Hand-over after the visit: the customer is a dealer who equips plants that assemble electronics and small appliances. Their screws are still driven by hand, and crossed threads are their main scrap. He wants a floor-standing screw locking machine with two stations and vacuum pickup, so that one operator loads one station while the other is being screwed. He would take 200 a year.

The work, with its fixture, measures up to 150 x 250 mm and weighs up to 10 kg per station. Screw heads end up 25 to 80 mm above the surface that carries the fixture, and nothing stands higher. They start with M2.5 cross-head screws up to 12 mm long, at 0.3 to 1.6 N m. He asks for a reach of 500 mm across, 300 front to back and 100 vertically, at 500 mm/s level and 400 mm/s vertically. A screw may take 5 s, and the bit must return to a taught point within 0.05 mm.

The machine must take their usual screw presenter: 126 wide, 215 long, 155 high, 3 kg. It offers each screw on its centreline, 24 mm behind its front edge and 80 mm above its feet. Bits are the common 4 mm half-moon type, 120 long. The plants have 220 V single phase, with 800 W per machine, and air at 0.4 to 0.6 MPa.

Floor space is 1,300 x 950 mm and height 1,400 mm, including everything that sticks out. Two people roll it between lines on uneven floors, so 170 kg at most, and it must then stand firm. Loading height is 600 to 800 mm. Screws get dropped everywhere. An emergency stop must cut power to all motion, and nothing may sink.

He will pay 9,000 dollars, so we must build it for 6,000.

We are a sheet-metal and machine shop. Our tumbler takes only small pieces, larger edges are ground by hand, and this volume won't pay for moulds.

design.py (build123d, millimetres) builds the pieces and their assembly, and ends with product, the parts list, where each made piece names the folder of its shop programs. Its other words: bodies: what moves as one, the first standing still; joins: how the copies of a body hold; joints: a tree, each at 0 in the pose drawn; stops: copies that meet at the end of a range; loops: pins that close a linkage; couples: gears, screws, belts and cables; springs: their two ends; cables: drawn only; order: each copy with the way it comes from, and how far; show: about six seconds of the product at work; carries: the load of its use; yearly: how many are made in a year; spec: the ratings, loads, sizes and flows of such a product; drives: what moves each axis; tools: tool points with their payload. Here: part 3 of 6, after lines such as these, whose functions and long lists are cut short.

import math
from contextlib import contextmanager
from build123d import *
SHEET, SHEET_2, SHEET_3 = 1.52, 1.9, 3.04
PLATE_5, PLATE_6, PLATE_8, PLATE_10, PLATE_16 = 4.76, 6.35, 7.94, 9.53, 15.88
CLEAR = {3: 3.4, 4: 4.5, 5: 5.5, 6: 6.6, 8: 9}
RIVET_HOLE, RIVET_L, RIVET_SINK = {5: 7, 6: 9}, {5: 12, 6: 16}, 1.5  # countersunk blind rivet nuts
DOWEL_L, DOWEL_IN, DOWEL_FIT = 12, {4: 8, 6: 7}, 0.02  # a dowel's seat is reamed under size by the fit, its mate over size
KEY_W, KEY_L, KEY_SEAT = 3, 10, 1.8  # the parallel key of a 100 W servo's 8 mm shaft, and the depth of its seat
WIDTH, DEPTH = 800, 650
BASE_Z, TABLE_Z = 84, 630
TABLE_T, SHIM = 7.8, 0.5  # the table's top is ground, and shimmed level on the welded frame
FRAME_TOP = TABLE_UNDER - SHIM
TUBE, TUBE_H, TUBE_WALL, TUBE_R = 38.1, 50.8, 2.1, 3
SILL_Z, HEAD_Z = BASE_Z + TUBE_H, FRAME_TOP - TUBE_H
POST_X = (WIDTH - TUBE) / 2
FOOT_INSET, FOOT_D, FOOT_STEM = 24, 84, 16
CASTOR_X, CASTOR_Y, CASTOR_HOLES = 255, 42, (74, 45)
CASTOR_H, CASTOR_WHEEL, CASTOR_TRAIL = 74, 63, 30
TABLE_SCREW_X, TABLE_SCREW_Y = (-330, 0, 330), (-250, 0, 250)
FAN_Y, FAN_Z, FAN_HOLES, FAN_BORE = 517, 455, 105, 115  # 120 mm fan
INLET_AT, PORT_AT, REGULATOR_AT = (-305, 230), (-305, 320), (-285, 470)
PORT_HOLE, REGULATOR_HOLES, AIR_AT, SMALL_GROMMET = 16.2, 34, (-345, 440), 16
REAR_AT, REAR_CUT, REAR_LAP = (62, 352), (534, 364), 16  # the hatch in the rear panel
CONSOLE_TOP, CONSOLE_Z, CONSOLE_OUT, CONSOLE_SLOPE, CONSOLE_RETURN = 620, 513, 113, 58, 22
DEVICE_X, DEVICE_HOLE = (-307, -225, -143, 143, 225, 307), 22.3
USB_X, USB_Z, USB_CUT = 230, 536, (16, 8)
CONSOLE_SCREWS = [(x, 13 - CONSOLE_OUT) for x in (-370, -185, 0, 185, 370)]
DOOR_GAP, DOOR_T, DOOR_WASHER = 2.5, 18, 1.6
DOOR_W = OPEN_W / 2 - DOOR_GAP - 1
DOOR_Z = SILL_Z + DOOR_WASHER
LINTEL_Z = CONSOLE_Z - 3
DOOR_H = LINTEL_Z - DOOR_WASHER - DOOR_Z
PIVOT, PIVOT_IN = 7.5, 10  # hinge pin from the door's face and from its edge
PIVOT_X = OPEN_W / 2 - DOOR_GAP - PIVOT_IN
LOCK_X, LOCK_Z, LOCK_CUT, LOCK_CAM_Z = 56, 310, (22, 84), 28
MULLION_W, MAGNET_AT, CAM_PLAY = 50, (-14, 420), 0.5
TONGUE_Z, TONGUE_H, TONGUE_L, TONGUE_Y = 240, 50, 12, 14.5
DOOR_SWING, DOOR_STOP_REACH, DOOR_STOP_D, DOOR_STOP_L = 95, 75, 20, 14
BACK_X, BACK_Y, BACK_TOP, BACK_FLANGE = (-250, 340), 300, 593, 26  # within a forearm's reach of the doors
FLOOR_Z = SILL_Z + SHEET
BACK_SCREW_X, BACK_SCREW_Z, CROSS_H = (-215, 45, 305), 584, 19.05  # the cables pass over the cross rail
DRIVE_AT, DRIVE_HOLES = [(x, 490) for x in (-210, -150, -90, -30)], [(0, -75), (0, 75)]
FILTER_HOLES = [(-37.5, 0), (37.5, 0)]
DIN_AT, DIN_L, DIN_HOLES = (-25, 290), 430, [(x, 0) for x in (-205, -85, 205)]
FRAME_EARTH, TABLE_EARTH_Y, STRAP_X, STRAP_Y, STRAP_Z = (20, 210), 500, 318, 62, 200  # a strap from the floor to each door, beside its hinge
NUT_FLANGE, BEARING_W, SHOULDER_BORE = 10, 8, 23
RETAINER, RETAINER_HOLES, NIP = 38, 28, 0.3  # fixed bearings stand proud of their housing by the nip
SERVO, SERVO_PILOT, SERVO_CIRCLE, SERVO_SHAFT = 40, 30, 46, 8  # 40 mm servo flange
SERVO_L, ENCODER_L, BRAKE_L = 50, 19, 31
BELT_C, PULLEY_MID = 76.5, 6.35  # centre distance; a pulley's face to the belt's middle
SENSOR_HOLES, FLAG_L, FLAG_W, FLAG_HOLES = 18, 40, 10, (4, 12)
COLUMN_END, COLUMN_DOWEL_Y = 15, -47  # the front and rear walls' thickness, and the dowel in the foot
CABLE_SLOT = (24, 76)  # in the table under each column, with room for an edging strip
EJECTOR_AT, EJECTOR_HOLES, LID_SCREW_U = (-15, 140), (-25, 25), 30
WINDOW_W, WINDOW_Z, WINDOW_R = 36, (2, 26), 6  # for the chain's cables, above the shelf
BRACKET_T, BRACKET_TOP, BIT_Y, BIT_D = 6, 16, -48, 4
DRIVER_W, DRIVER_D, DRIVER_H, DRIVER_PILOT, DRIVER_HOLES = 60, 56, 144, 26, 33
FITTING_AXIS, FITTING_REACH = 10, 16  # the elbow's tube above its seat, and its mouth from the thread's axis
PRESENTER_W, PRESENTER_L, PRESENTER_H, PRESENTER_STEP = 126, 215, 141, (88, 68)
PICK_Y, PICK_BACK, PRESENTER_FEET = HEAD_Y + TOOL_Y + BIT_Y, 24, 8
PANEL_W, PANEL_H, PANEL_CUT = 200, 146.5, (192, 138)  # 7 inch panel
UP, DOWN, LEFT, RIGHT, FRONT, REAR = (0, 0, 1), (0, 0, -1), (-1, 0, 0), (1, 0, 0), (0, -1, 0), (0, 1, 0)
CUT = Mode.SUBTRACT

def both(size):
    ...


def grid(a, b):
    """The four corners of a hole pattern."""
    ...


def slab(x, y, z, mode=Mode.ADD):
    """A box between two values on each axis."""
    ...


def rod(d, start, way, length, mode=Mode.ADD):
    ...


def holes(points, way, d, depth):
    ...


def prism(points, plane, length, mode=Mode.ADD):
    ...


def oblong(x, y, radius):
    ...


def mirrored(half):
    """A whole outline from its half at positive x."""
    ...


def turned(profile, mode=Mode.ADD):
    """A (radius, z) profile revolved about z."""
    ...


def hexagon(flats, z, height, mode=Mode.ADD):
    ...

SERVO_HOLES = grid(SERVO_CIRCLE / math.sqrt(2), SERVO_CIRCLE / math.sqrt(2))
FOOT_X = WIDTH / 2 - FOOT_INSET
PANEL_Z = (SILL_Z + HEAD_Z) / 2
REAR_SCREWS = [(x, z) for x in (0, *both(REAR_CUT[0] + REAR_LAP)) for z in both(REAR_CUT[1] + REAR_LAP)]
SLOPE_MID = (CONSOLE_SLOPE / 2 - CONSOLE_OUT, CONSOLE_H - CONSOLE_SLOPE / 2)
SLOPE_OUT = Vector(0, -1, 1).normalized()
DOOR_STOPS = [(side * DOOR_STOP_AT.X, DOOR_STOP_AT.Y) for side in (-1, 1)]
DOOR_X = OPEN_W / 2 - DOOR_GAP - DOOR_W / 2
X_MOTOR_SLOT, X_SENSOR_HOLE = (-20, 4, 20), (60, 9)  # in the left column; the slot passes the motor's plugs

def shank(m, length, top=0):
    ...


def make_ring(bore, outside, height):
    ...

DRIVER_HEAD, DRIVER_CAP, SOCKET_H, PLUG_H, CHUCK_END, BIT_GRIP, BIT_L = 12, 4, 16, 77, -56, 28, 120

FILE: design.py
def driver_block(low, high):
    x, y = DRIVER_W / 2, DRIVER_D / 2
    prism(mirrored([(x - 9, -y), (x, 9 - y), (x, y - 2), (x - 2, y)]), Plane.XY.offset(low), high - low)


def make_driver_gear_head():
    """Its flange seats on z = 0."""
    with BuildPart() as head:
        driver_block(0, DRIVER_HEAD)
        rod(DRIVER_PILOT, (0, 0, 0), DOWN, 16)
        rod(12.1, (0, 0, -16), UP, 24, CUT)
        holes([(x, y, 0) for x, y in grid(DRIVER_HOLES, DRIVER_HOLES)], UP, 4, 10)
    return head.part


def make_driver_motor():
    with BuildPart() as motor:
        driver_block(DRIVER_HEAD, DRIVER_H - DRIVER_CAP)
    return motor.part


def make_driver_cap():
    with BuildPart() as cap:
        driver_block(DRIVER_H - DRIVER_CAP, DRIVER_H)
    return cap.part


def make_driver_socket():
    with BuildPart() as socket:
        hexagon(19, DRIVER_H, 3)
        turned([(0, DRIVER_H), (7.5, DRIVER_H), (7.5, DRIVER_H + 6), (9, DRIVER_H + 6), (9, DRIVER_H + SOCKET_H), (0, DRIVER_H + SOCKET_H)])
    return socket.part


def make_driver_plug():
    """With its ribbed bend guard."""
    with BuildPart() as plug:
        ribs = [(r, z + rise) for z in range(48, 72, 6) for r, rise in ((6.5, 0), (6.5, 4), (5, 4), (5, 6))]
        steps = [(3.1, SOCKET_H), (8.5, SOCKET_H), (8.5, 40), (7, 48), *ribs, (6, 72), (5.5, PLUG_H), (3.1, PLUG_H)]
        turned([(r, DRIVER_H + z) for r, z in steps])
    return plug.part


def make_driver_spindle():
    """With the quick-release chuck for 4 mm bits."""
    with BuildPart() as spindle:
        turned([(0, 7.9), (6, 7.9), (6, -16.1), (9.5, -16.1), (9.5, -30), (8, -32), (8, -42), (6.5, -43), (6.5, CHUCK_END), (0, CHUCK_END)])
        seat = CHUCK_END + BIT_GRIP
        rod(BIT_D + 0.04, (0, 0, CHUCK_END), UP, BIT_GRIP, CUT)
        slab(both(BIT_D + 1), (0, BIT_D), (seat - 4, seat))  # drives the half-moon
        with Locations((0, BIT_D / 2 + 0.6, seat - 9)):
            Sphere(1)  # the sprung ball
    return spindle.part


def make_bit():
    """With the 4 mm half-moon shank."""
    with BuildPart() as bit:
        r = BIT_D / 2 - 0.02
        groove = [(r, -8.2), (r - 0.5, -8.6), (r - 0.5, -9.4), (r, -9.8)]
        turned([(0, 0), (r, 0), *groove, (r, 42 - BIT_L), (1.5, 40 - BIT_L), (1.5, 2.5 - BIT_L), (0.4, -BIT_L), (0, -BIT_L)])
        slab(both(BIT_D), (-0.02, BIT_D), (-4.2, 0), CUT)
        with Locations((0, 0, -BIT_L)), GridLocations(3.6, 3.6, 2, 2):
            Box(3, 3, 9, mode=CUT)  # the cross tip
    return bit.part


def make_push_in_fitting():
    with BuildPart() as fitting:
        hexagon(9, 0, 4)
        turned([(0, -3), (2.5, -3), (2.5, 0), (4, 0), (4, 4), (5.2, 4), (5.2, 15), (4.2, 15), (4.2, 17), (5.2, 17), (5.2, 18), (0, 18)])
        rod(2.5, (0, 0, -3), UP, 21, CUT)
        rod(6.1, (0, 0, 8), UP, 10, CUT)
    return fitting.part


def make_push_in_elbow():
    """Its tube goes in from +x."""
    with BuildPart() as elbow:
        hexagon(9, 0, 4)
        turned([(0, -3), (2.5, -3), (2.5, 0), (4, 0), (4, FITTING_AXIS), (0, FITTING_AXIS)])
        for d, start, end in ((10.4, -5, FITTING_REACH - 3), (8.4, FITTING_REACH - 3, FITTING_REACH - 1), (10.4, FITTING_REACH - 1, FITTING_REACH)):
            rod(d, (start, 0, FITTING_AXIS), RIGHT, end - start)
        rod(2.5, (0, 0, -3), UP, FITTING_AXIS + 3, CUT)
        rod(4, (-2, 0, FITTING_AXIS), RIGHT, FITTING_REACH, CUT)
        rod(6.1, (FITTING_REACH, 0, FITTING_AXIS), LEFT, 10, CUT)
    return elbow.part


def make_vacuum_filter():
    """Hangs by its ear, which lies on x = 0; one inlet above, two outlets below."""
    with BuildPart() as bowl:
        slab((-2, 0), both(12), (-12, 5))
        slab((-18, 0), both(24), (-38, -9))
        fillet(bowl.edges().filter_by(Axis.Z).filter_by(lambda e: e.length > 20), 4)
        holes([(0, 0, 0)], LEFT, CLEAR[3], 2)
    return bowl.part


def make_ejector():
    """Valve, ejector and vacuum switch in one block that hangs under z = 0."""
    with BuildPart() as ejector:
        slab(both(64), both(20), (-44, 0))
        slab((-30, -6), both(16), (-62, -44))  # solenoid
        slab((2, 30), both(18), (-56, -44))  # switch
        holes([(x, 0, 0) for x in EJECTOR_HOLES], DOWN, 4, 10)
    return ejector.part


REGULATOR_OUTLET = 36


def make_regulator():
    """Filter, regulator and gauge on a bracket that lies on z = 0."""
    with BuildPart() as unit:
        slab(both(48), both(20), (0, 2))
        slab(both(20), both(20), (2, 10))
        slab(both(40), (-50, -10), (6, 46))
        slab(both(20), (-14, 0), (6, 12))
        rod(28, (0, -10, 28), REAR, 36)
        rod(32, (0, -50, 26), FRONT, 62)
        rod(40, (0, -30, 46), UP, 20)
        rod(14, (20, -30, 26), RIGHT, REGULATOR_OUTLET - 20)  # push-in outlet for 6 mm tube
        rod(16, (-20, -30, 26), LEFT, 8)
        rod(11, (-28, -30, 26), LEFT, 20)  # plug for the shop's air coupling
        holes([(x, 0, 0) for x in both(REGULATOR_HOLES)], UP, CLEAR[4], 2)
    return unit.part


# ---------------------------------------------------------------- presenter: from the middle of its front, on the stand
STEP_Y, STEP_Z, PRESENTER_TOP = PRESENTER_STEP[0], PRESENTER_FEET + PRESENTER_STEP[1], PRESENTER_FEET + PRESENTER_H


def make_presenter_case():
    with BuildPart() as case:
        side = [(0, PRESENTER_FEET), (PRESENTER_L, PRESENTER_FEET), (PRESENTER_L, PRESENTER_TOP, 5), (STEP_Y, PRESENTER_TOP, 6), (STEP_Y, STEP_Z, 4), (0, STEP_Z, 4)]
        prism(side, Plane.YZ.offset(-PRESENTER_W / 2), PRESENTER_W)
        for x, y in grid(90, 150):
            rod(16, (x, PRESENTER_L / 2 + y, 0), UP, PRESENTER_FEET)
        slab(both(100), (STEP_Y + 20, PRESENTER_L - 20), (PRESENTER_TOP, PRESENTER_TOP + 1.5))  # the hopper's lid
        rod(12, (45, PRESENTER_L - 32, PRESENTER_TOP), UP, 6)
        for y, z in ((8, 44), (30, 20), (58, 70), (STEP_Y + 5, 98), (STEP_Y + 14, 142), (PRESENTER_L - 14, 142), (PRESENTER_L - 14, 30)):
            rod(5, (-PRESENTER_W / 2 - 0.4, y, z), RIGHT, PRESENTER_W + 0.8)  # case screws
    return case.part


def make_presenter_display():
    with BuildPart() as panel:
        prism(oblong((10, 56), (99, 138), 2), Plane.XZ.offset(-STEP_Y), 1.5)
        slab((18, 48), (STEP_Y - 1.5, STEP_Y - 0.7), (121, 133), CUT)
        for x in (19, 33, 47):
            rod(8, (x, STEP_Y - 1.5, 108), FRONT, 1.5)
    return panel.part


def make_presenter_escapement():
    """Rail, hold-down strip, sensor bracket and the disc whose pocket offers the screw."""
    with BuildPart() as gate:
        slab(both(32), (-2, 0), (STEP_Z - 30, STEP_Z + 1.5))
        slab(both(32), (0, 12), (STEP_Z, STEP_Z + 1.5))
        slab(both(8), (-2, 0), (STEP_Z - 13, STEP_Z - 4), CUT)
        rod(44, (0, PICK_BACK + 14, STEP_Z), UP, 4)
        slab((-34, 34), (10, PICK_BACK - 6), (STEP_Z, STEP_Z + 4))
        holes([(x, PICK_BACK + 14 + y, STEP_Z + 4) for x, y in ((0, -14), (14, 0), (-14, 0))], DOWN, 2.7, 4)
        slab((8, 18), (PICK_BACK + 26, STEP_Y - 5), (STEP_Z, STEP_Z + 10))
        slab((4, 42), (STEP_Y - 18, STEP_Y - 5), (STEP_Z, STEP_Z + 21))
        for x in (12, 24, 35):
            rod(7, (x, STEP_Y - 18, STEP_Z + 14), FRONT, 3)
        for x in (-10, 10):
            rod(6, (x, -2, STEP_Z - 24), FRONT, 2)
    return gate.part


def make_presenter_button():
    with BuildPart() as button:
        turned([(0, 0), (4.5, 0), (4, 2), (0, 2.5)])
    return button.part


# ---------------------------------------------------------------- cabinet fittings
def make_foot_pad():
    with BuildPart() as pad:
        turned([(0, 0), (FOOT_D / 2, 0, 2), (FOOT_D / 2, 11), (0, 11)])
    return pad.part


def make_foot_dish():
    with BuildPart() as dish:
        turned([(0, 11), (FOOT_D / 2 - 1, 11), (FOOT_D / 2 - 1, 16, 2), (15, 33), (0, 33)])
    return dish.part


def make_foot_stem():
    with BuildPart() as stem:
        rod(FOOT_STEM, (0, 0, 33), UP, 87)
        hexagon(27, 33, 12)
        hexagon(27, 46, 13)
    return stem.part


CASTOR_AXLE = CASTOR_WHEEL / 2 - CASTOR_H


def make_castor_plate():
    with BuildPart() as plate:
        prism(oblong(both(CASTOR_HOLES[0] + 16), both(CASTOR_HOLES[1] + 14), 5), Plane.XY, -2.5)
        rod(44, (0, 0, -2.5), DOWN, 3.5)
        holes([(x, y, 0) for x, y in grid(*CASTOR_HOLES)], DOWN, CLEAR[6], 2.5)
    return plate.part


def make_castor_fork():
    """The wheel trails toward +x, under the brake's pedal."""
    with BuildPart() as fork:
        side = [(-20, -6), (CASTOR_TRAIL + 6, -6, 8), (CASTOR_TRAIL + 14, CASTOR_AXLE - 11, 9), (CASTOR_TRAIL - 9, CASTOR_AXLE - 11, 9), (-20, -18, 6)]
        prism(side, Plane.XZ.offset(-23), 46)
        slab(both(200), both(40), (-CASTOR_H, -9), CUT)
        prism([(CASTOR_TRAIL - 4, -6), (CASTOR_TRAIL + 22, -6), (CASTOR_TRAIL + 46, -18), (CASTOR_TRAIL + 45, -21), (CASTOR_TRAIL + 21, -9), (CASTOR_TRAIL - 4, -9)], Plane.XZ.offset(-19), 38)
        rod(8, (CASTOR_TRAIL, -23, CASTOR_AXLE), REAR, 46)
        for side in (-1, 1):
            rod(14, (CASTOR_TRAIL, side * 23, CASTOR_AXLE), (0, side, 0), 5)
    return fork.part


def make_castor_wheel():
    with BuildPart() as wheel:
        r = CASTOR_WHEEL / 2
        turned([(4.05, -19.8), (10, -19.8), (10, -19), (r, -19, 5), (r, 19, 5), (10, 19), (10, 19.8), (4.05, 19.8)])
    return wheel.part


def upright_oval(width, height, y0, y1, mode=Mode.ADD, z=0):
    with BuildSketch() as oval:
        SlotOverall(height, width, rotation=90)
    extrude(Plane.XZ.offset(-y0) * Pos(0, z) * oval.sketch, amount=y1 - y0, dir=REAR, mode=mode)


def make_lock_housing():
    """Flush lock with a lift-out handle; the door's face lies on y = 0."""
    with BuildPart() as lock:
        upright_oval(30, 100, -5, 0)
        upright_oval(LOCK_CUT[0] - 0.4, LOCK_CUT[1] - 0.4, 0, 15)
        upright_oval(21, 80, -5, -3, CUT)
        prism(oblong(both(18), (-28, 34), 4), Plane.XZ.offset(3), 5)  # the handle, folded in
        holes([(0, -8, -18)], REAR, 8, 1)  # its key cylinder
        rod(8.1, (0, 15, LOCK_CAM_Z), FRONT, 12, CUT)
    return lock.part


def make_lock_clamp():
    with BuildPart() as clamp:
        upright_oval(28, 92, SHEET, 17)
        upright_oval(LOCK_CUT[0] - 0.4, LOCK_CUT[1] - 0.4, 0, 15, CUT)
        rod(8.1, (0, 17, LOCK_CAM_Z), FRONT, 2, CUT)
    return clamp.part


def make_lock_cam():
    with BuildPart() as cam:
        back = DOOR_T + PLATE_5 + CAM_PLAY
        rod(8, (0, 3.1, 0), REAR, back)
        rod(14, (0, 17.1, 0), REAR, back - 17)
        prism(oblong((-42, 9), both(18), 5), Plane.XZ.offset(-back), -3)
        for side in (-1, 1):
            prism([(back, side * 4), (back, side * 9), (back + 1.5, side * 9)], Plane.YZ.offset(-42), 26, CUT)  # ramps that draw the door in
    return cam.part


def make_door_stop():
    with BuildPart() as post:
        turned([(0, -10), (3, -10), (3, 0), (DOOR_STOP_D / 2, 0), (DOOR_STOP_D / 2, DOOR_STOP_L, 1), (0, DOOR_STOP_L)])
    return post.part


def make_door_magnet():
    with BuildPart() as magnet:
        rod(16, (0, 0, 0), UP, DOOR_T - SHEET)
        rod(4, (0, 0, 0), DOWN, 6)
    return magnet.part


def make_fan():
    """Its outlet lies on z = 0."""
    with BuildPart() as fan:
        for z in (0, 33):
            prism(oblong(both(120), both(120), 6), Plane.XY.offset(z), 5)
        rod(119, (0, 0, 0), UP, 38)
        rod(FAN_BORE, (0, 0, 0), UP, 38, CUT)
        rod(54, (0, 0, 0), UP, 34)
        with PolarLocations(42, 3), Locations((0, 0, 1.5)):
            Box(33, 5, 3)  # struts
        with PolarLocations(40, 5), Locations(Location((0, 0, 19), (38, 0, 0))):
            Box(29, 34, 1.5)  # blades
        holes([(x, y, 0) for x, y in grid(FAN_HOLES, FAN_HOLES)], UP, 4, 5)
    return fan.part


def make_fan_guard():
    with BuildPart() as guard:
        for d in range(30, 120, 14):
            add(make_ring(d - 1.6, d + 1.6, 1.6).moved(Pos(0, 0, 1.4)))
        for x, y in grid(FAN_HOLES, FAN_HOLES):
            rod(9, (x, y, 0), UP, 1.6)
        with Locations((0, 0, 0.8)), PolarLocations(43, 4, 45):
            Box(58, 3, 1.6)  # spokes
        holes([(x, y, 0) for x, y in grid(FAN_HOLES, FAN_HOLES)], UP, CLEAR[4], 1.6)
    return guard.part


DEVICE_PANEL = 2  # the console's sheet and a legend plate


def make_device_barrel():
    """The bezel and threaded barrel of a 22 mm button or switch."""
    with BuildPart() as barrel:
        turned([(0, -18), (11, -18), (11, 0), (14.5, 0), (14.5, 9), (13.5, 11), (12.6, 11), (12.6, 2), (0, 2)])
    return barrel.part


def make_device_nut():
    with BuildPart() as nut:
        add(make_ring(22, 28, 5).moved(Pos(0, 0, -DEVICE_PANEL - 5)))
        with PolarLocations(14, 12):
            Cylinder(1, 20, mode=CUT)
    return nut.part


def make_contacts(blocks):
    with BuildPart() as contacts:
        prism(oblong(both(30), both(38), 2), Plane.XY.offset(-14), -10)
        rod(22, (0, 0, -14), DOWN, 4, CUT)
        for k in range(blocks):
            x = 10 * k - 5 * (blocks - 1)
            slab((x - 4.8, x + 4.8), both(38), (-50, -24))
            holes([(x, y, -50) for y in both(27)], UP, 6.5, 3)
    return contacts.part


def make_button_cap():
    with BuildPart() as cap:
        turned([(0, 2), (6, 2), (6, 6), (12.5, 6), (12.5, 13, 1.5), (0, 13)])
    return cap.part


def make_selector_handle():
    with BuildPart() as handle:
        turned([(0, 2), (12.5, 2), (12.5, 14, 1), (0, 14)])
        prism([(-15, -3, 2), (14, -5.5, 3), (14, 5.5, 3), (-15, 3, 2)], Plane.XY.offset(13), 13)
    return handle.part

def make_stop_mushroom():
    with BuildPart() as mushroom:
        turned([(0, 2), (6, 2), (6, 7), (12.5, 7), (12.5, 17), (20, 21, 1), (19.5, 32, 2), (0, 33.5)])
    return mushroom.part


def make_buzzer():
    with BuildPart() as buzzer:
        turned([(0, 13), (14.5, 13, 2), (14.5, 0), (11, 0), (11, -42), (0, -42)])
        for d in (8, 16):
            add(make_ring(d, d + 2.5, 1).moved(Pos(0, 0, 12)), mode=CUT)
    return buzzer.part


def make_usb_socket():
    with BuildPart() as socket:
        w, h = USB_CUT
        slab(both(w + 4), both(h + 4), (0, 1.5))
        slab(both(w - 0.2), both(h - 0.2), (-22, 0))
        prism(mirrored([(w / 2 - 0.1, -7), (w / 2 + 0.4, -SHEET)]), Plane.XZ.offset(-2), 4)  # barbs
        slab(both(12.5), both(5.1), (-9, 1.5), CUT)  # USB type A
    return socket.part


def make_serial_socket():
    with BuildPart() as socket:
        turned([(0, -12), (8, -12), (8, 0), (9.5, 0), (9.5, 2), (8, 2), (8, 8), (6.5, 8), (6.5, 1), (0, 1)])
    return socket.part


def make_grommet(hole, bore, wall):
    with BuildPart() as grommet:
        r, lip = hole / 2, min((hole - bore) / 2, 3)
        turned([(bore / 2, 2), (r + lip, 2), (r + lip, 0), (r, 0), (r, -wall), (r + lip / 2, -wall), (r, -wall - 2), (bore / 2, -wall - 2)])
    return grommet.part


def make_slot_grommet():
    """Slit, so that it goes round leads that have their plugs on; its flange seats on y = 0."""
    with BuildPart() as grommet:
        low, high, width = X_MOTOR_SLOT
        length, back = high - low + width, -COLUMN_END - 2
        upright_oval(width + 4, length + 4, 0, 1.5)
        upright_oval(width, length, back, 0)
        prism([(-COLUMN_END, length / 2 + 0.8), (back, length / 2 - 0.5), (back, 0.5 - length / 2), (-COLUMN_END, -length / 2 - 0.8)], Plane.YZ.offset(-1.5), 3)
        upright_oval(width - 4, length - 4, back, 1.5, CUT)
        slab((0, width), (back, 1.5), both(0.3), CUT)
    return grommet.part


def make_window_grommet():
    """An edging strip, laid round the chain's window; its outer lip seats on x = 0."""
    with BuildPart() as strip:
        for grow, start, length, mode in ((1.5, 0, 1.5, Mode.ADD), (0, -SHEET, SHEET, Mode.ADD), (0.7, -SHEET - 1.5, 1.5, Mode.ADD), (-1.5, -5, 10, CUT)):
            prism(oblong(both(WINDOW_W + 2 * grow), (WINDOW_Z[0] - grow, WINDOW_Z[1] + grow), WINDOW_R + grow), Plane.YZ.offset(start), length, mode)
    return strip.part


def make_slot_edging():
    """An edging strip, laid round a cable slot in the table; its upper lip seats on y = 0."""
    with BuildPart() as strip:
        width, length = CABLE_SLOT
        for grow, start, end, mode in ((1.5, 0, 1.5, Mode.ADD), (0, -TABLE_T, 0, Mode.ADD), (0.7, -TABLE_T - 1.5, -TABLE_T, Mode.ADD), (-1.5, -2 * TABLE_T, TABLE_T, CUT)):
            upright_oval(width + 2 * grow, length + 2 * grow, start, end, mode)
    return strip.part


# ---------------------------------------------------------------- controls, seated on z = 0
def make_drive_unit(width, depth):
    """A book-shaped servo drive or driver controller with two lugs, a finned side and plugs in front."""
    with BuildPart() as unit:
        slab(both(width), both(160), (0, 3))
        slab(both(width), both(136), (3, depth))
        for y in range(-56, 57, 16):
            slab((width / 2 - 8, width / 2), (y - 5, y + 5), (6, depth - 50), CUT)
        for y, tall in ((-42, 30), (0, 24), (34, 22)):
            slab((-14, 0), (y - tall / 2, y + tall / 2), (depth, depth + 10))
        holes([(x, y, 0) for x, y in DRIVE_HOLES], UP, CLEAR[4], 3)
    return unit.part


def make_mains_filter():
    with BuildPart() as unit:
        prism(oblong(both(85), both(24), 5), Plane.XY, 1)
        prism(oblong(both(62), both(50), 5), Plane.XY, 30)
        holes([(x, y, 0) for x, y in FILTER_HOLES], UP, CLEAR[4], 1)
    return unit.part


def make_din_rail():
    """Top-hat rail 35 x 7.5, EN 60715."""
    with BuildPart() as rail:
        half = [(13.5, 0), (13.5, 6.5), (17.5, 6.5), (17.5, 7.5), (12.5, 7.5), (12.5, 1)]
        prism(mirrored(half), Plane.YZ.offset(-DIN_L / 2), DIN_L)
        holes([(x, y, 0) for x, y in DIN_HOLES], UP, CLEAR[4], 1)
    return rail.part


def make_din_unit(width, height, depth, poles):
    """Switchgear that snaps on the top-hat rail, with a row of terminals above and below."""
    with BuildPart() as unit:
        half = [(0.3 * height, depth), (0.3 * height, 0.7 * depth), (height / 2, 0.7 * depth), (height / 2, 4), (17.6, 4), (17, 6.5), (17.6, 6.5), (17.6, 7.5)]
        prism(mirrored(half), Plane.YZ.offset(-width / 2), width)
        holes([((k + 0.5) * width / poles - width / 2, y, 0.7 * depth) for k in range(poles) for y in both(0.8 * height)], DOWN, 4.5, 4)
    return unit.part


def make_duct(length, screws):
    with BuildPart() as duct:
        slab(both(length), both(30), (0, 40))
        slab(both(length), both(27), (1.5, 40), CUT)
        with Locations((0, 0, 25)), GridLocations(20, 0, length // 20 - 1, 1):
            Box(8, 30, 30, mode=CUT)
        holes([(x, y, 0) for x, y in screws], UP, CLEAR[4], 1.5)
    return duct.part


def make_touch_panel():
    """Its bezel seats on y = 0."""
    with BuildPart() as panel:
        prism(oblong(both(PANEL_W), both(PANEL_H), 3), Plane.XZ, 6)
        slab(both(PANEL_CUT[0] - 1), (0, 28), both(PANEL_CUT[1] - 1))
        slab(both(155), (-6, -5), both(88), CUT)
    return panel.part


def make_touch_glass():
    with BuildPart() as glass:
        slab(both(154), (-5.6, -5), both(87))
    return glass.part


def make_panel_clamp():
    with BuildPart() as clamp:
        slab(both(12), (SHEET, 20), (0, 8))
    return clamp.part


def make_threaded_rod(m, length):
    with BuildPart() as bar:
        shank(m, length)
    return bar.part


# ---------------------------------------------------------------- catalogue units
TIMING_PULLEY_TEETH = 24  # teeth
TIMING_PULLEY_OD = 22.16  # diameter over the teeth
TIMING_PULLEY_DEPTH = 1.28  # groove depth
TIMING_PULLEY_TOP = 2  # groove width at the mouth
TIMING_PULLEY_BOT = 1.84  # groove width at the bottom
TIMING_PULLEY_ROUND = 0.88  # groove corner radius
TIMING_PULLEY_FACE = 10.3  # width between the flanges
TIMING_PULLEY_FD = 26  # flange diameter
TIMING_PULLEY_FT = 1.2  # flange thickness
TIMING_PULLEY_L = 2 * PULLEY_MID  # length overall; it has no hub
TIMING_PULLEY_BORE = 8  # bore, H8
TIMING_PULLEY_KEYW = KEY_W  # keyway width
TIMING_PULLEY_KEYH = 1.4  # keyway depth
TIMING_PULLEY_SCREW = 4  # set screw thread
TIMING_PULLEY_SCREWL = 3  # set screw length
TIMING_PULLEY_SOCKET = 2  # hexagon key across flats
TIMING_PULLEY_TIPS = ((RIGHT, TIMING_PULLEY_BORE / 2 + KEY_W - KEY_SEAT), (REAR, TIMING_PULLEY_BORE / 2))  # one set screw bears on the key, the other on the shaft


def make_timing_pulley_pulley():
    with BuildSketch() as groove:
        Polygon((0.3, TIMING_PULLEY_TOP / 2), (-TIMING_PULLEY_DEPTH, TIMING_PULLEY_BOT / 2), (-TIMING_PULLEY_DEPTH, -TIMING_PULLEY_BOT / 2), (0.3, -TIMING_PULLEY_TOP / 2), align=None)
        fillet(groove.vertices().sort_by(Axis.X)[:2], TIMING_PULLEY_ROUND)
    with BuildPart() as pulley:
        with BuildSketch(Plane.XY.offset(TIMING_PULLEY_FT)):
            Circle(TIMING_PULLEY_OD / 2)
            with PolarLocations(TIMING_PULLEY_OD / 2, TIMING_PULLEY_TEETH):
                add(groove.sketch, mode=Mode.SUBTRACT)
        extrude(amount=TIMING_PULLEY_FACE)
        for z in (0, TIMING_PULLEY_L - TIMING_PULLEY_FT):
            rod(TIMING_PULLEY_FD, (0, 0, z), UP, TIMING_PULLEY_FT)
        rod(TIMING_PULLEY_BORE, (0, 0, 0), UP, TIMING_PULLEY_L, CUT)
        slab((0, TIMING_PULLEY_BORE / 2 + TIMING_PULLEY_KEYH), both(TIMING_PULLEY_KEYW), (0, TIMING_PULLEY_L), CUT)
        for way, _ in TIMING_PULLEY_TIPS:  # threaded holes for the set screws
            rod(TIMING_PULLEY_SCREW + 0.06, (0, 0, PULLEY_MID), way, TIMING_PULLEY_FD / 2, CUT)
    return pulley.part


def make_timing_pulley_set_screws():
    with BuildPart() as screws:
        for way, tip in TIMING_PULLEY_TIPS:
            seat = Plane(Vector(0, 0, PULLEY_MID) + Vector(way) * tip, z_dir=way)
            with BuildSketch(seat):
                Circle(TIMING_PULLEY_SCREW / 2)
            extrude(amount=TIMING_PULLEY_SCREWL)
            with BuildSketch(seat.offset(TIMING_PULLEY_SCREWL)):
                RegularPolygon(TIMING_PULLEY_SOCKET / 2, 6, major_radius=False)
            extrude(amount=-TIMING_PULLEY_SCREWL / 2, mode=Mode.SUBTRACT)
    return screws.part


TIMING_BELT_PITCH = 3  # tooth pitch
TIMING_BELT_W = 9  # belt width
TIMING_BELT_TEETH = 75  # teeth in the whole loop
TIMING_BELT_BACK = 0.799  # back of the belt, outside the pitch line
TIMING_BELT_PLD = 0.381  # land between the teeth, inside the pitch line
TIMING_BELT_TOOTH = [[0.354, 1.148], [0.653, 0.944], [0.877, 0.553], [1.1, 0]]  # half a tooth's outline: along the belt from its middle, depth below the land
TIMING_BELT_N1 = 24  # teeth of pulley 1
TIMING_BELT_N2 = 24  # teeth of pulley 2
TIMING_BELT_C = BELT_C  # distance between the pulleys' axes
TIMING_BELT_GAP = 0  # gap between the ends of an open belt, in the lower run; 0 for an endless belt


def timing_belt_helper(s, h):
    # the point that lies s along the loop, clockwise from the top of pulley 1, and h outside the pitch line
    r1, r2 = TIMING_BELT_N1 * TIMING_BELT_PITCH / (2 * math.pi), TIMING_BELT_N2 * TIMING_BELT_PITCH / (2 * math.pi)
    a = math.asin((r1 - r2) / TIMING_BELT_C)
    run = TIMING_BELT_C * math.cos(a)
    if s < run:  # upper run
        return (r1 + h) * math.sin(a) + s * math.cos(a), (r1 + h) * math.cos(a) - s * math.sin(a)
    s -= run
    if s < r2 * (math.pi - 2 * a):  # round pulley 2
        t = math.pi / 2 - a - s / r2
        return TIMING_BELT_C + (r2 + h) * math.cos(t), (r2 + h) * math.sin(t)
    s -= r2 * (math.pi - 2 * a)
    if s < run:  # lower run
        return TIMING_BELT_C + (r2 + h) * math.sin(a) - s * math.cos(a), -(r2 + h) * math.cos(a) - s * math.sin(a)
    t = a - math.pi / 2 - (s - run) / r1  # round pulley 1
    return (r1 + h) * math.cos(t), (r1 + h) * math.sin(t)


def make_timing_belt_belt():
    half = [(u, -TIMING_BELT_PLD - depth) for u, depth in TIMING_BELT_TOOTH]
    inside = [timing_belt_helper((k + 0.5) * TIMING_BELT_PITCH + u, h) for k in range(TIMING_BELT_TEETH) for u, h in [(-u, h) for u, h in half[::-1]] + half]
    a = math.asin((TIMING_BELT_N1 - TIMING_BELT_N2) * TIMING_BELT_PITCH / (2 * math.pi * TIMING_BELT_C))
    r1, r2 = [n * TIMING_BELT_PITCH / (2 * math.pi) + TIMING_BELT_BACK for n in (TIMING_BELT_N1, TIMING_BELT_N2)]
    top1, top2 = (r1 * math.sin(a), r1 * math.cos(a)), (TIMING_BELT_C + r2 * math.sin(a), r2 * math.cos(a))
    with BuildPart() as belt:
        with BuildLine(Plane.XY.offset(-TIMING_BELT_W / 2)) as back:  # the smooth back
            Line(top1, top2)
            ThreePointArc(top2, (TIMING_BELT_C + r2, 0), (top2[0], -top2[1]))
            Line((top2[0], -top2[1]), (top1[0], -top1[1]))
            ThreePointArc((top1[0], -top1[1]), (-r1, 0), top1)
        extrude(Face(back.wire(), [Wire.make_polygon([(x, y, -TIMING_BELT_W / 2) for x, y in inside])]), amount=TIMING_BELT_W, dir=(0, 0, 1))
        if TIMING_BELT_GAP:  # the ends of an open belt
            with Locations((TIMING_BELT_C / 2, -(r1 + r2) / 2, 0)):
                Box(TIMING_BELT_GAP, r1 + r2 - 4 * TIMING_BELT_BACK, TIMING_BELT_W, mode=Mode.SUBTRACT)
    return belt.part


IEC_INLET_SWITCH_W = 50  # overall width
IEC_INLET_SWITCH_H = 51.5  # overall height
IEC_INLET_SWITCH_CORE = 31  # width of the flange without its screw lugs
IEC_INLET_SWITCH_T = 3  # flange thickness
IEC_INLET_SWITCH_CUT_W = 27.5  # cut-out width
IEC_INLET_SWITCH_CUT_H = 47.5  # cut-out height
IEC_INLET_SWITCH_CUT_R = 2  # largest corner radius of the cut-out
IEC_INLET_SWITCH_SCREWS = [-20, 20]  # screws from the middle, along x; none if it snaps in
IEC_INLET_SWITCH_SCREW = 3.4  # screw hole, countersunk for M3
IEC_INLET_SWITCH_CLIPS = []  # sides with a snap, -1 and 1; none if it is screwed
IEC_INLET_SWITCH_PANEL = 5  # panel thickness (snap-in: exact, screwed: the most)
IEC_INLET_SWITCH_INLET_Y = -13.5  # middle of the inlet from the middle of the cut-out
IEC_INLET_SWITCH_FUSE_Y = [0.3]  # middle of the fuse drawer; none without a fuse
IEC_INLET_SWITCH_SWITCH_Y = 14  # middle of the switch
IEC_INLET_SWITCH_TILT = 9  # the rocker's tilt to either side
IEC_INLET_SWITCH_BEHIND = 24  # depth of the body behind the panel's outside
IEC_INLET_SWITCH_TAB = 4.8  # tab width, 0.8 thick
IEC_INLET_SWITCH_TAB_L = 8  # tab length


def make_iec_inlet_switch_inlet():
    floor = IEC_INLET_SWITCH_T - 16.5  # the pins stand on it
    with BuildPart() as inlet:
        with BuildSketch():
            RectangleRounded(IEC_INLET_SWITCH_CORE, IEC_INLET_SWITCH_H, 2)
            for x in IEC_INLET_SWITCH_SCREWS:
                with Locations((x, 0)):
                    Circle(IEC_INLET_SWITCH_W / 2 - abs(x))
            make_hull()
        extrude(amount=IEC_INLET_SWITCH_T)
        with BuildSketch():
            RectangleRounded(IEC_INLET_SWITCH_CUT_W - 0.4, IEC_INLET_SWITCH_CUT_H - 0.4, IEC_INLET_SWITCH_CUT_R + 0.3)
        extrude(amount=-IEC_INLET_SWITCH_BEHIND)
        with BuildSketch(Plane.XY.offset(IEC_INLET_SWITCH_T)):
            with Locations((0, IEC_INLET_SWITCH_INLET_Y)):
                Polygon((-12.3, -8.3), (12.3, -8.3), (12.3, 3.3), (7.3, 8.3), (-7.3, 8.3), (-12.3, 3.3), align=None)
        extrude(amount=-16.5, mode=Mode.SUBTRACT)
        with Locations((-7, IEC_INLET_SWITCH_INLET_Y - 2, floor - 0.5), (7, IEC_INLET_SWITCH_INLET_Y - 2, floor - 0.5), (0, IEC_INLET_SWITCH_INLET_Y + 2, floor - 0.5)):
            Box(2, 4, 15.5, align=(Align.CENTER, Align.CENTER, Align.MIN))
        with Locations((-7, IEC_INLET_SWITCH_INLET_Y - 2, -IEC_INLET_SWITCH_BEHIND), (7, IEC_INLET_SWITCH_INLET_Y - 2, -IEC_INLET_SWITCH_BEHIND), (0, IEC_INLET_SWITCH_INLET_Y + 2, -IEC_INLET_SWITCH_BEHIND), *[(x, IEC_INLET_SWITCH_SWITCH_Y + y, -IEC_INLET_SWITCH_BEHIND) for x in (-4, 4) for y in (-3.5, 3.5)]):
            Box(0.8, IEC_INLET_SWITCH_TAB, 2 * IEC_INLET_SWITCH_TAB_L)
        with Locations((0, IEC_INLET_SWITCH_SWITCH_Y, IEC_INLET_SWITCH_T)):
            Box(19.2, 13, 18, mode=Mode.SUBTRACT)  # the rocker's well
        for x in IEC_INLET_SWITCH_SCREWS:
            with Locations((x, 0, IEC_INLET_SWITCH_T)):
                CounterSinkHole(IEC_INLET_SWITCH_SCREW / 2, 3.36, counter_sink_angle=90)
        for side in IEC_INLET_SWITCH_CLIPS:  # snaps that spring out behind the panel
            with BuildSketch(Plane.XZ):
                Polygon((side * (IEC_INLET_SWITCH_CUT_W / 2 - 0.5), -IEC_INLET_SWITCH_PANEL - 0.1), (side * (IEC_INLET_SWITCH_CUT_W / 2 + 1), -IEC_INLET_SWITCH_PANEL - 0.1), (side * (IEC_INLET_SWITCH_CUT_W / 2 - 0.5), -IEC_INLET_SWITCH_PANEL - 7), align=None)
            extrude(amount=4, both=True)
        for y in IEC_INLET_SWITCH_FUSE_Y:
            with BuildSketch(Plane.XY.offset(IEC_INLET_SWITCH_T)):
                with Locations((0, y)):
                    Rectangle(24, 8)
                    Rectangle(23, 7, mode=Mode.SUBTRACT)
                with Locations((0, y - 3)):
                    Rectangle(7, 2)  # notch to pull the drawer out
            extrude(amount=-1.5, mode=Mode.SUBTRACT)
    return inlet.part


def make_iec_inlet_switch_rocker():
    with BuildPart() as rocker:
        with BuildSketch(Plane.XZ):
            Polygon((-8.8, 3.2), (0, 1.8), (8.8, 3.2), (8.2, -3), (-8.2, -3), align=None)
        extrude(amount=6.3, both=True)
    return rocker.part.moved(Location((0, IEC_INLET_SWITCH_SWITCH_Y, IEC_INLET_SWITCH_T - 1), (0, -IEC_INLET_SWITCH_TILT, 0)))


POWER_SUPPLY_ENCLOSED_L = 159  # length
POWER_SUPPLY_ENCLOSED_W = 97  # width
POWER_SUPPLY_ENCLOSED_H = 30  # height
POWER_SUPPLY_ENCLOSED_HOLES = [[-58.5, -38.5], [-58.5, 38.5], [58.5, -38.5], [58.5, 38.5]]  # threaded holes in the base, x and y
POWER_SUPPLY_ENCLOSED_THREAD = 3  # their thread
POWER_SUPPLY_ENCLOSED_SCREW_IN = 2  # how deep a screw may enter the base
POWER_SUPPLY_ENCLOSED_ENDS = 7  # screw terminals
POWER_SUPPLY_ENCLOSED_PITCH = 9.5  # terminals, centre to centre
POWER_SUPPLY_ENCLOSED_STEP = 17  # length of the terminals' end
POWER_SUPPLY_ENCLOSED_VENTS = [16, 10]  # ventilation holes along and across
POWER_SUPPLY_ENCLOSED_VENT_X = -8.5  # middle of the ventilation holes
POWER_SUPPLY_ENCLOSED_FAN = []  # fan diameter; none if it cools by itself


def make_power_supply_enclosed_supply():
    edge = POWER_SUPPLY_ENCLOSED_L / 2 - POWER_SUPPLY_ENCLOSED_STEP  # the cover ends here, the terminals begin
    side = -POWER_SUPPLY_ENCLOSED_W / 2 + 3 + POWER_SUPPLY_ENCLOSED_ENDS * POWER_SUPPLY_ENCLOSED_PITCH / 2  # middle of the terminals
    low = Align.CENTER, Align.CENTER, Align.MIN
    with BuildPart() as supply:
        with Locations((-POWER_SUPPLY_ENCLOSED_STEP / 2, 0, 0)):
            Box(POWER_SUPPLY_ENCLOSED_L - POWER_SUPPLY_ENCLOSED_STEP, POWER_SUPPLY_ENCLOSED_W, POWER_SUPPLY_ENCLOSED_H, align=low)
        Box(POWER_SUPPLY_ENCLOSED_L, POWER_SUPPLY_ENCLOSED_W, 1.5, align=low)
        with Locations((edge + POWER_SUPPLY_ENCLOSED_STEP / 2 - 1, side, 0)):
            Box(POWER_SUPPLY_ENCLOSED_STEP - 2, POWER_SUPPLY_ENCLOSED_ENDS * POWER_SUPPLY_ENCLOSED_PITCH + 1.5, POWER_SUPPLY_ENCLOSED_H - 13, align=low)
        with Locations(*[(edge + POWER_SUPPLY_ENCLOSED_STEP / 2 - 1, side + (k - POWER_SUPPLY_ENCLOSED_ENDS / 2) * POWER_SUPPLY_ENCLOSED_PITCH, 0) for k in range(POWER_SUPPLY_ENCLOSED_ENDS + 1)]):
            Box(POWER_SUPPLY_ENCLOSED_STEP - 2, 1.5, POWER_SUPPLY_ENCLOSED_H - 5, align=low)
        with Locations(*[(edge + POWER_SUPPLY_ENCLOSED_STEP / 2, side + (k + 0.5 - POWER_SUPPLY_ENCLOSED_ENDS / 2) * POWER_SUPPLY_ENCLOSED_PITCH, POWER_SUPPLY_ENCLOSED_H - 13) for k in range(POWER_SUPPLY_ENCLOSED_ENDS)]):
            Cylinder(POWER_SUPPLY_ENCLOSED_PITCH * 0.35, 2.5, align=low)  # terminal screws
        with Locations(*[(edge + POWER_SUPPLY_ENCLOSED_STEP / 2, side + (k + 0.5 - POWER_SUPPLY_ENCLOSED_ENDS / 2) * POWER_SUPPLY_ENCLOSED_PITCH, POWER_SUPPLY_ENCLOSED_H - 10.5) for k in range(POWER_SUPPLY_ENCLOSED_ENDS)]):
            Box(POWER_SUPPLY_ENCLOSED_PITCH * 0.6, 1, 1.6, mode=Mode.SUBTRACT)
        with Locations(Location((edge, POWER_SUPPLY_ENCLOSED_W / 2 - 5, POWER_SUPPLY_ENCLOSED_H / 2), (0, 90, 0))):
            Cylinder(2.5, 4, align=low)  # trims the output voltage
        with Locations((POWER_SUPPLY_ENCLOSED_VENT_X, 0, POWER_SUPPLY_ENCLOSED_H)):
            with GridLocations(8, 8, *POWER_SUPPLY_ENCLOSED_VENTS):
                Cylinder(2.5, 2, mode=Mode.SUBTRACT)
        for fan in POWER_SUPPLY_ENCLOSED_FAN:
            with BuildSketch(Plane.XY.offset(POWER_SUPPLY_ENCLOSED_H)):
                with Locations((-POWER_SUPPLY_ENCLOSED_L / 2 + fan / 2 + 8, 0)):
                    for r in (1, 0.78, 0.56):
                        Circle(r * fan / 2)
                        Circle(r * fan / 2 - 4, mode=Mode.SUBTRACT)
                    Rectangle(fan, 3, mode=Mode.SUBTRACT)
                    Rectangle(3, fan, mode=Mode.SUBTRACT)
            extrude(amount=-1, mode=Mode.SUBTRACT)
        with Locations(*[(x, y, 0) for x, y in POWER_SUPPLY_ENCLOSED_HOLES]):
            Cylinder(POWER_SUPPLY_ENCLOSED_THREAD / 2, POWER_SUPPLY_ENCLOSED_SCREW_IN, align=low, mode=Mode.SUBTRACT)
    return supply.part


def make_power_supply_enclosed_terminal_cover():
    edge = POWER_SUPPLY_ENCLOSED_L / 2 - POWER_SUPPLY_ENCLOSED_STEP
    with BuildPart() as cover:
        with Locations((edge + 0.3, -POWER_SUPPLY_ENCLOSED_W / 2 + 3 + POWER_SUPPLY_ENCLOSED_ENDS * POWER_SUPPLY_ENCLOSED_PITCH / 2, POWER_SUPPLY_ENCLOSED_H - 0.5)):
            Box(POWER_SUPPLY_ENCLOSED_STEP - 0.3, POWER_SUPPLY_ENCLOSED_ENDS * POWER_SUPPLY_ENCLOSED_PITCH + 1.5, 1.2, align=(Align.MIN, Align.CENTER, Align.MAX))
        with Locations((POWER_SUPPLY_ENCLOSED_L / 2, -POWER_SUPPLY_ENCLOSED_W / 2 + 3 + POWER_SUPPLY_ENCLOSED_ENDS * POWER_SUPPLY_ENCLOSED_PITCH / 2, POWER_SUPPLY_ENCLOSED_H - 0.5)):
            Box(1.2, POWER_SUPPLY_ENCLOSED_ENDS * POWER_SUPPLY_ENCLOSED_PITCH + 1.5, 7, align=(Align.MAX, Align.CENTER, Align.MAX))
    return cover.part


# ---------------------------------------------------------------- where each copy goes, in the order of assembly
# Screws on the axes, the head and the tool, and all set screws, go in with medium threadlocker; earth tags lie on masked, bare metal.
PLACES, BODIES, JOINS, ORDER = {}, {"frame": []}, [], []
STEPS = [ORDER]
WORLD = Location()


def toward(point, way, across=None):
    """A place at that point whose z points that way."""
    return Location(Plane(point, x_dir=across, z_dir=way))


def point_of(frame, *point):
    return [round(v, 3) for v in (frame * Pos(*point)).position]


def way_of(frame, way):
    return [round(v, 5) for v in (frame * Pos(*way)).position - frame.position]


def copy_of(piece, place, body="frame"):
    PLACES.setdefault(piece, []).append(place)
    name = f"{piece}-{len(PLACES[piece])}"
    BODIES.setdefault(body, []).append(name)
    return name


def step(copies, way, travel, frame=WORLD):
    """Travel is a length along the way, or a list of moves from the place outward."""
    course = {"path": travel} if isinstance(travel, list) else {"from": way_of(frame, way), "travel": travel}
    STEPS[-1].append({"put": list(copies), **course})
    return copies


def fit(piece, places, way, travel=60, body="frame", frame=WORLD):
    """Copies of one piece that go in together from one side."""
    return step([copy_of(piece, frame * place, body) for place in places], way, travel, frame)


def fit_unit(parts, way, travel=60, frame=WORLD):
    """The parts of one bought unit, each as (piece, place, body)."""
    return step([copy_of(piece, frame * place, body) for piece, place, body in parts], way, travel, frame)


def fasten(piece, points, way, body="frame", frame=WORLD, travel=None):
    """Screws or nuts that come from that side."""
    size = piece.rpartition("x")[2]
    return fit(piece, [toward(p, way) for p in points], way, travel or (float(size) + 6 if size[0].isdigit() else 12), body, frame)


def join(kind, copies, *others):
    JOINS.extend([copy, other, kind] for copy in copies for other in others)
    return copies


@contextmanager
def aside(name, way, travel, frame=WORLD):
    """What is built on the bench and then put in as one."""
    STEPS.append([])
    yield
    steps = STEPS.pop()
    STEPS[-1].append({"group": name, "steps": steps})
    step(["@" + name], way, travel, frame)


def set_rivet_nuts(m, wall, points, way):
    join("crimp", fasten(f"Rivet nut M{m}", points, way, travel=RIVET_L[m] + 8), wall)


def fit_bearing(size, place, way, travel, turning, standing, frame):
    return fit_unit([(f"Bearing {size} inner", place, turning), (f"Bearing {size} outer", place, standing)], way, travel, frame)


def fit_servo(axis, place, way, turning, standing, frame):
    back = SERVO_L + BRAKE_L * (axis == "Z")
    parts = [(f"{axis} servo", place, standing), (f"{axis} servo rotor", place, turning), (f"{axis} servo encoder", place * Pos(0, 0, -back), standing)]
    return fit_unit(parts + [("Z servo brake", place * Pos(0, 0, -SERVO_L), standing)] * (axis == "Z"), way, 40, frame)


def bolt_servo(place, plate, body, frame):
    """Through the slots of its plate; the motor's barrel keeps the nuts from turning."""
    fasten("Button screw M4x20", [(x, y, plate) for x, y in SERVO_HOLES], UP, body, frame * place)
    fit("Nylon nut M4", [toward((x, y, -5), DOWN, (-y, x, 0)) for x, y in SERVO_HOLES], DOWN, 110, body, frame * place)


def fit_earth_tag(place, body="frame"):
    """On a weld stud."""
    fit("Earth tag", [Pos(0, 0, 1)], UP, 14, body, place)
    fasten("Nut M4", [(0, 0, 2)], UP, body, place)


def press_dowels(d, points, way, into, body="frame", frame=WORLD):
    """Into seats whose mouths lie at those points and face that way."""
    join("press", fit(f"Dowel {d}x{DOWEL_L}", [toward(p, way) * Pos(0, 0, -DOWEL_IN[d]) for p in points], way, DOWEL_L + 4, body, frame), into)


def fit_key(shaft, z, body, frame):
    fit("Parallel key", [toward((SERVO_SHAFT / 2 - KEY_SEAT, 0, z), RIGHT, UP)], RIGHT, 8, body, frame * shaft)


def fit_pulley(place, way, body, frame):
    return fit_unit([("Pulley", place, body), ("Pulley set screws", place, body)], way, 22, frame)[0]


def fit_sensor(place, body, frame):
    fit("Home sensor", [Location()], UP, 20, body, frame * place)
    fasten("Button screw M3x8", [(0, y, 3) for y in both(SENSOR_HOLES)], UP, body, frame * place)


def fit_flag(place, body, frame):
    fit("Sensor flag", [Location()], UP, 12, body, frame * place)
    fasten("Button screw M3x6", [(x, 0, SHEET) for x in FLAG_HOLES], UP, body, frame * place)


def fit_fixed_bearings(place, turning, frame):
    """Into a seat whose mouth lies at that place and faces +z."""
    for depth in (2, 1):
        fit_bearing(7001, Pos(0, 0, -depth * BEARING_W), UP, 25, turning, "frame", frame * place)
    fit("Bearing retainer", [Location()], UP, 15, frame=frame * place)
    fasten("Button screw M3x10", [(x, y, PLATE_5) for x, y in grid(RETAINER_HOLES, RETAINER_HOLES)], UP, frame=frame * place)


def fit_tail_bearing(screw, size, place, shaft, turning, standing, frame):
    inner, _ = fit_bearing(size, Location(), UP, 20, turning, standing, frame * place)
    join("press", [inner], shaft)  # the k5 seat is drawn at its nominal size
    join("snap", fit(f"Circlip {screw['tail']}", [Pos(0, 0, screw["tail_w"])], UP, 8, turning, frame * place), shaft)


# The welded cabinet
SIDES = (-1, 1)
FRONT_Y, REAR_Y = TUBE / 2, DEPTH - TUBE / 2
CORNERS = [Location((FOOT_X, FOOT_INSET, 0)), Location((-FOOT_X, FOOT_INSET, 0), (0, 180, 0)),
           Location((-FOOT_X, DEPTH - FOOT_INSET, 0), (0, 0, 180)), Location((FOOT_X, DEPTH - FOOT_INSET, 0), (180, 0, 0))]
UPRIGHT = Rot(0, -90, 0) * Pos((FRAME_TOP - BASE_Z) / 2, 0, -TUBE / 2)
posts = fit("Post", [Pos(side * POST_X, y, BASE_Z) * UPRIGHT for side, y in ((1, FRONT_Y), (-1, FRONT_Y), (-1, REAR_Y), (1, REAR_Y))], UP)
sill, = join("weld", fit("Sill", [Pos(0, FRONT_Y, BASE_Z)], FRONT), *posts[:2])
low_rear, = join("weld", fit("Bottom rear rail", [Pos(0, REAR_Y, BASE_Z)], REAR), *posts[2:])
floor, = join("weld", fit("Floor", [Pos(0, 0, SILL_Z)], UP, 520), sill, low_rear)
FLOOR_STUDS = [Pos(x, y, FLOOR_Z) for x, y in ((-STRAP_X, STRAP_Y), (STRAP_X, STRAP_Y), FRAME_EARTH)]
join("weld", [floor], *fit("Weld stud", FLOOR_STUDS, UP, 20))
low_sides, top_sides = [], []
for side, ends in ((1, (posts[0], posts[3])), (-1, posts[1:3])):
    low_sides += join("weld", fit("Bottom side rail", [Location((side * POST_X, DEPTH / 2, BASE_Z), (0, 0, 90))], (side, 0, 0)), *ends)
    top_sides += join("weld", fit("Top side rail", [Location((side * POST_X, DEPTH / 2, HEAD_Z), (0, 0, 90))], (side, 0, 0)), *ends)
top_front, = join("weld", fit("Top front rail", [Pos(0, FRONT_Y, HEAD_Z)], FRONT), *posts[:2])
top_rear, = join("weld", fit("Top rear rail", [Pos(0, REAR_Y, HEAD_Z)], REAR), *posts[2:])
cross_rail, = join("weld", fit("Cross rail", [Pos(0, BACK_Y + SHEET_2 + TUBE / 2, BACK_SCREW_Z - CROSS_H / 2)], UP), *top_sides)
lintel, = join("weld", fit("Lintel", [Pos(0, FRONT_Y, LINTEL_Z)], FRONT), *posts[:2])
mullion, = join("weld", fit("Mullion", [Pos(0, DOOR_T, SILL_Z)], FRONT), sill, lintel)
for plate, post, rail in zip(fit("Foot plate", [Pos(0, 0, BASE_Z - PLATE_8 / 2) * c for c in CORNERS], DOWN), posts, (sill, sill, low_rear, low_rear)):
    join("weld", [plate], post, rail)
join("weld", fit("Right panel", [Location((WIDTH / 2, DEPTH / 2, PANEL_Z), (0, 0, 90))], RIGHT), low_sides[0], top_sides[0])
join("weld", fit("Left panel", [Location((-WIDTH / 2, DEPTH / 2, PANEL_Z), (0, 0, -90))], LEFT), low_sides[1], top_sides[1])
rear_panel, = join("weld", fit("Rear panel", [Location((0, DEPTH, PANEL_Z), (0, 0, 180))], REAR), low_rear, top_rear)
console, = join("weld", fit("Console", [Pos(0, 0, CONSOLE_Z)], FRONT), top_front)
for side in SIDES:
    join("weld", fit("Console cap", [Pos(side * (WIDTH - SHEET) / 2 - SHEET / 2, 0, CONSOLE_Z)], (side, 0, 0)), console)
for tube, y in ((top_front, FRONT_Y), (top_rear, REAR_Y)):
    set_rivet_nuts(5, tube, [(x, y, FRAME_TOP) for x in TABLE_SCREW_X], UP)
for tube, x in zip(top_sides, (POST_X, -POST_X)):
    set_rivet_nuts(5, tube, [(x, DEPTH / 2 + y, FRAME_TOP) for y in TABLE_SCREW_Y], UP)
for tube, z, way in ((sill, SILL_Z, UP), (lintel, LINTEL_Z, DOWN)):
    set_rivet_nuts(5, tube, [(side * PIVOT_X, PIVOT, z) for side in SIDES], way)
set_rivet_nuts(5, cross_rail, [(x, BACK_Y + SHEET_2, BACK_SCREW_Z) for x in BACK_SCREW_X], FRONT)
for place in FLOOR_STUDS:
    fit_earth_tag(place)

UNDERSIDE = BASE_Z - PLATE_8
for x, y, swivel in ((CASTOR_X, CASTOR_Y, 73), (-CASTOR_X, CASTOR_Y, -73), (-CASTOR_X, DEPTH - CASTOR_Y, -90), (CASTOR_X, DEPTH - CASTOR_Y, -90)):
    top, fork = Pos(x, y, UNDERSIDE), Location((x, y, UNDERSIDE), (0, 0, swivel))
    fit_unit([("Castor plate", top, "frame"), ("Castor fork", fork, "frame"), ("Castor wheel", fork * Location((CASTOR_TRAIL, 0, CASTOR_AXLE), (90, 0, 0)), "frame")], DOWN)
    for u, v in grid(*CASTOR_HOLES):
        fasten("Button screw M6x10", [(u, v, -2.5)], DOWN, frame=top, travel=[[0, 0, -10], [0.5 * u, 0, 0], [0, 0, -70]])
for k, corner in enumerate(CORNERS):
    with aside(f"foot {k + 1}", DOWN, 60):
        fit_unit([(piece, Pos(corner.position), "frame") for piece in ("Foot pad", "Foot dish", "Foot stem")], UP)
        fit("Thin nut M16", [Pos(corner.position) * Pos(0, 0, UNDERSIDE - 8)], UP)

FAN_FRAME = toward((WIDTH / 2, FAN_Y, FAN_Z), RIGHT, REAR)
fit("Fan", [Location((0, 0, -SHEET), (180, 0, 0))], DOWN, frame=FAN_FRAME)
fit("Fan guard", [Location()], UP, frame=FAN_FRAME)
fasten("Button screw M4x8", [(x, y, 1.6) for x, y in grid(FAN_HOLES, FAN_HOLES)], UP, frame=FAN_FRAME)
INLET, PORT, REGULATOR, REAR_HATCH = [toward((x, DEPTH, z), REAR, LEFT) for x, z in (INLET_AT, PORT_AT, REGULATOR_AT, REAR_AT)]
fit_unit([("Mains inlet", INLET, "frame"), ("Mains switch", INLET, "frame")], REAR)
fasten("Countersunk screw M3x8", [(x, 0, 3) for x in both(40)], UP, frame=INLET)
fasten("Nut M3", [(x, 0, -SHEET) for x in both(40)], DOWN, frame=INLET)
fit("Serial socket", [PORT], REAR)
fasten("Socket nut", [(0, 0, -SHEET)], DOWN, frame=PORT, travel=20)
join("press", fasten("Clinch nut M4", [(x, 0, -SHEET) for x in both(REGULATOR_HOLES)], DOWN, frame=REGULATOR), rear_panel)
join("press", fasten("Clinch nut M4", [(x, y, -SHEET) for x, y in REAR_SCREWS], DOWN, frame=REAR_HATCH), rear_panel)
fit("Air regulator", [REGULATOR], REAR)
fasten("Button screw M4x6", [(x, 0, 2) for x in both(REGULATOR_HOLES)], UP, frame=REGULATOR)
join("snap", fit("Small grommet", [toward((AIR_AT[0], DEPTH, AIR_AT[1]), REAR)], REAR, 12), rear_panel)

LEGEND_T = DEVICE_PANEL - SHEET
DEVICES = [toward((x, SLOPE_MID[0], CONSOLE_Z + SLOPE_MID[1]), SLOPE_OUT, RIGHT) for x in DEVICE_X]
BUTTON = ("Button nut", "Button contacts")
for place, front, back in zip(DEVICES, (("Selector barrel", "Selector handle"), ("Buzzer",), ("Button barrel", "Start cap"), ("Button barrel", "Start cap"), ("Button barrel", "Reset cap"), ("Stop barrel", "Stop mushroom")),
                              (("Selector nut", "Selector contacts"), (), BUTTON, BUTTON, BUTTON, ("Stop nut", "Stop contacts"))):
    if back:
        fit("Legend plate", [place], SLOPE_OUT, 20)
    seat = place * Pos(0, 0, LEGEND_T if back else 0)
    fit_unit([(piece, seat, "frame") for piece in front], SLOPE_OUT)
    for piece in back or ("Buzzer nut",):
        fit(piece, [seat if back else seat * Location((0, 0, -SHEET), (180, 0, 0))], DOWN, [list(SLOPE_OUT * (-20 if back else -42)), [0, 0, -120]])
join("snap", fit("USB socket", [toward((USB_X, -CONSOLE_OUT, USB_Z), FRONT, RIGHT)], FRONT, 30), console)
CONSOLE_FLOOR_Z = CONSOLE_Z + SHEET - SHEET_2
with aside("console floor", DOWN, 60):
    fit("Console floor", [Pos(0, 0, CONSOLE_FLOOR_Z)], DOWN)
    door_stops = fasten("Door stop", [(x, y, CONSOLE_FLOOR_Z) for x, y in DOOR_STOPS], DOWN, travel=16)
    fasten("Nylon nut M6", [(x, y, CONSOLE_FLOOR_Z + SHEET_2) for x, y in DOOR_STOPS], UP, travel=16)
fasten("Tapping screw 4.2x9.5", [(x, y, CONSOLE_FLOOR_Z) for x, y in CONSOLE_SCREWS], DOWN)

# Doors
DOOR_MID = DOOR_Z + DOOR_H / 2
LOCK = Pos(LOCK_X, 0, LOCK_Z)
fasten("Door magnet", [(MAGNET_AT[0], DOOR_T, MAGNET_AT[1])], FRONT)
fit("Nylon washer M6", [Pos(side * PIVOT_X, PIVOT, SILL_Z) for side in SIDES], FRONT, 30)
for side, piece, body in zip(SIDES, ("Left door", "Right door"), ("left door", "right door")):
    with aside(body, FRONT, [[0, -40, 0], [0, 0, -12], [0, -100, 0]]):
        door, = fit(piece, [Location((side * DOOR_X, 0, DOOR_MID), (0, 180 * (side < 0), 0))], UP, body=body)
        if side < 0:
            join("weld", fit("Door tongue", [Pos(DOOR_W / 2 - DOOR_X, TONGUE_Y, TONGUE_Z)], RIGHT, 15, body), door)
        place = toward((side * STRAP_X, SHEET, STRAP_Z), REAR)
        join("weld", [door], *fit("Weld stud", [place], REAR, 20, body))
        fit_earth_tag(place, body)
for z, way in ((SILL_Z + 4, UP), (LINTEL_Z - 4, DOWN)):
    fasten("Pivot screw", [(side * PIVOT_X, PIVOT, z) for side in SIDES], way, travel=[[0, 0, 20 * way[2]], [0, 80, 0], [0, 0, 560]])
fit("Lock housing", [LOCK], FRONT, 30, "right door")
for piece, place, body in (("Lock clamp", LOCK, "right door"), ("Lock cam", LOCK * Pos(0, 0, LOCK_CAM_Z), "lock cam")):
    fit(piece, [place], REAR, [[0, 80, 0], [0, 0, 400]], body)

# The backplate is wired on the bench and lowered into the cabinet
BACK = toward((0, BACK_Y, 0), FRONT, RIGHT)
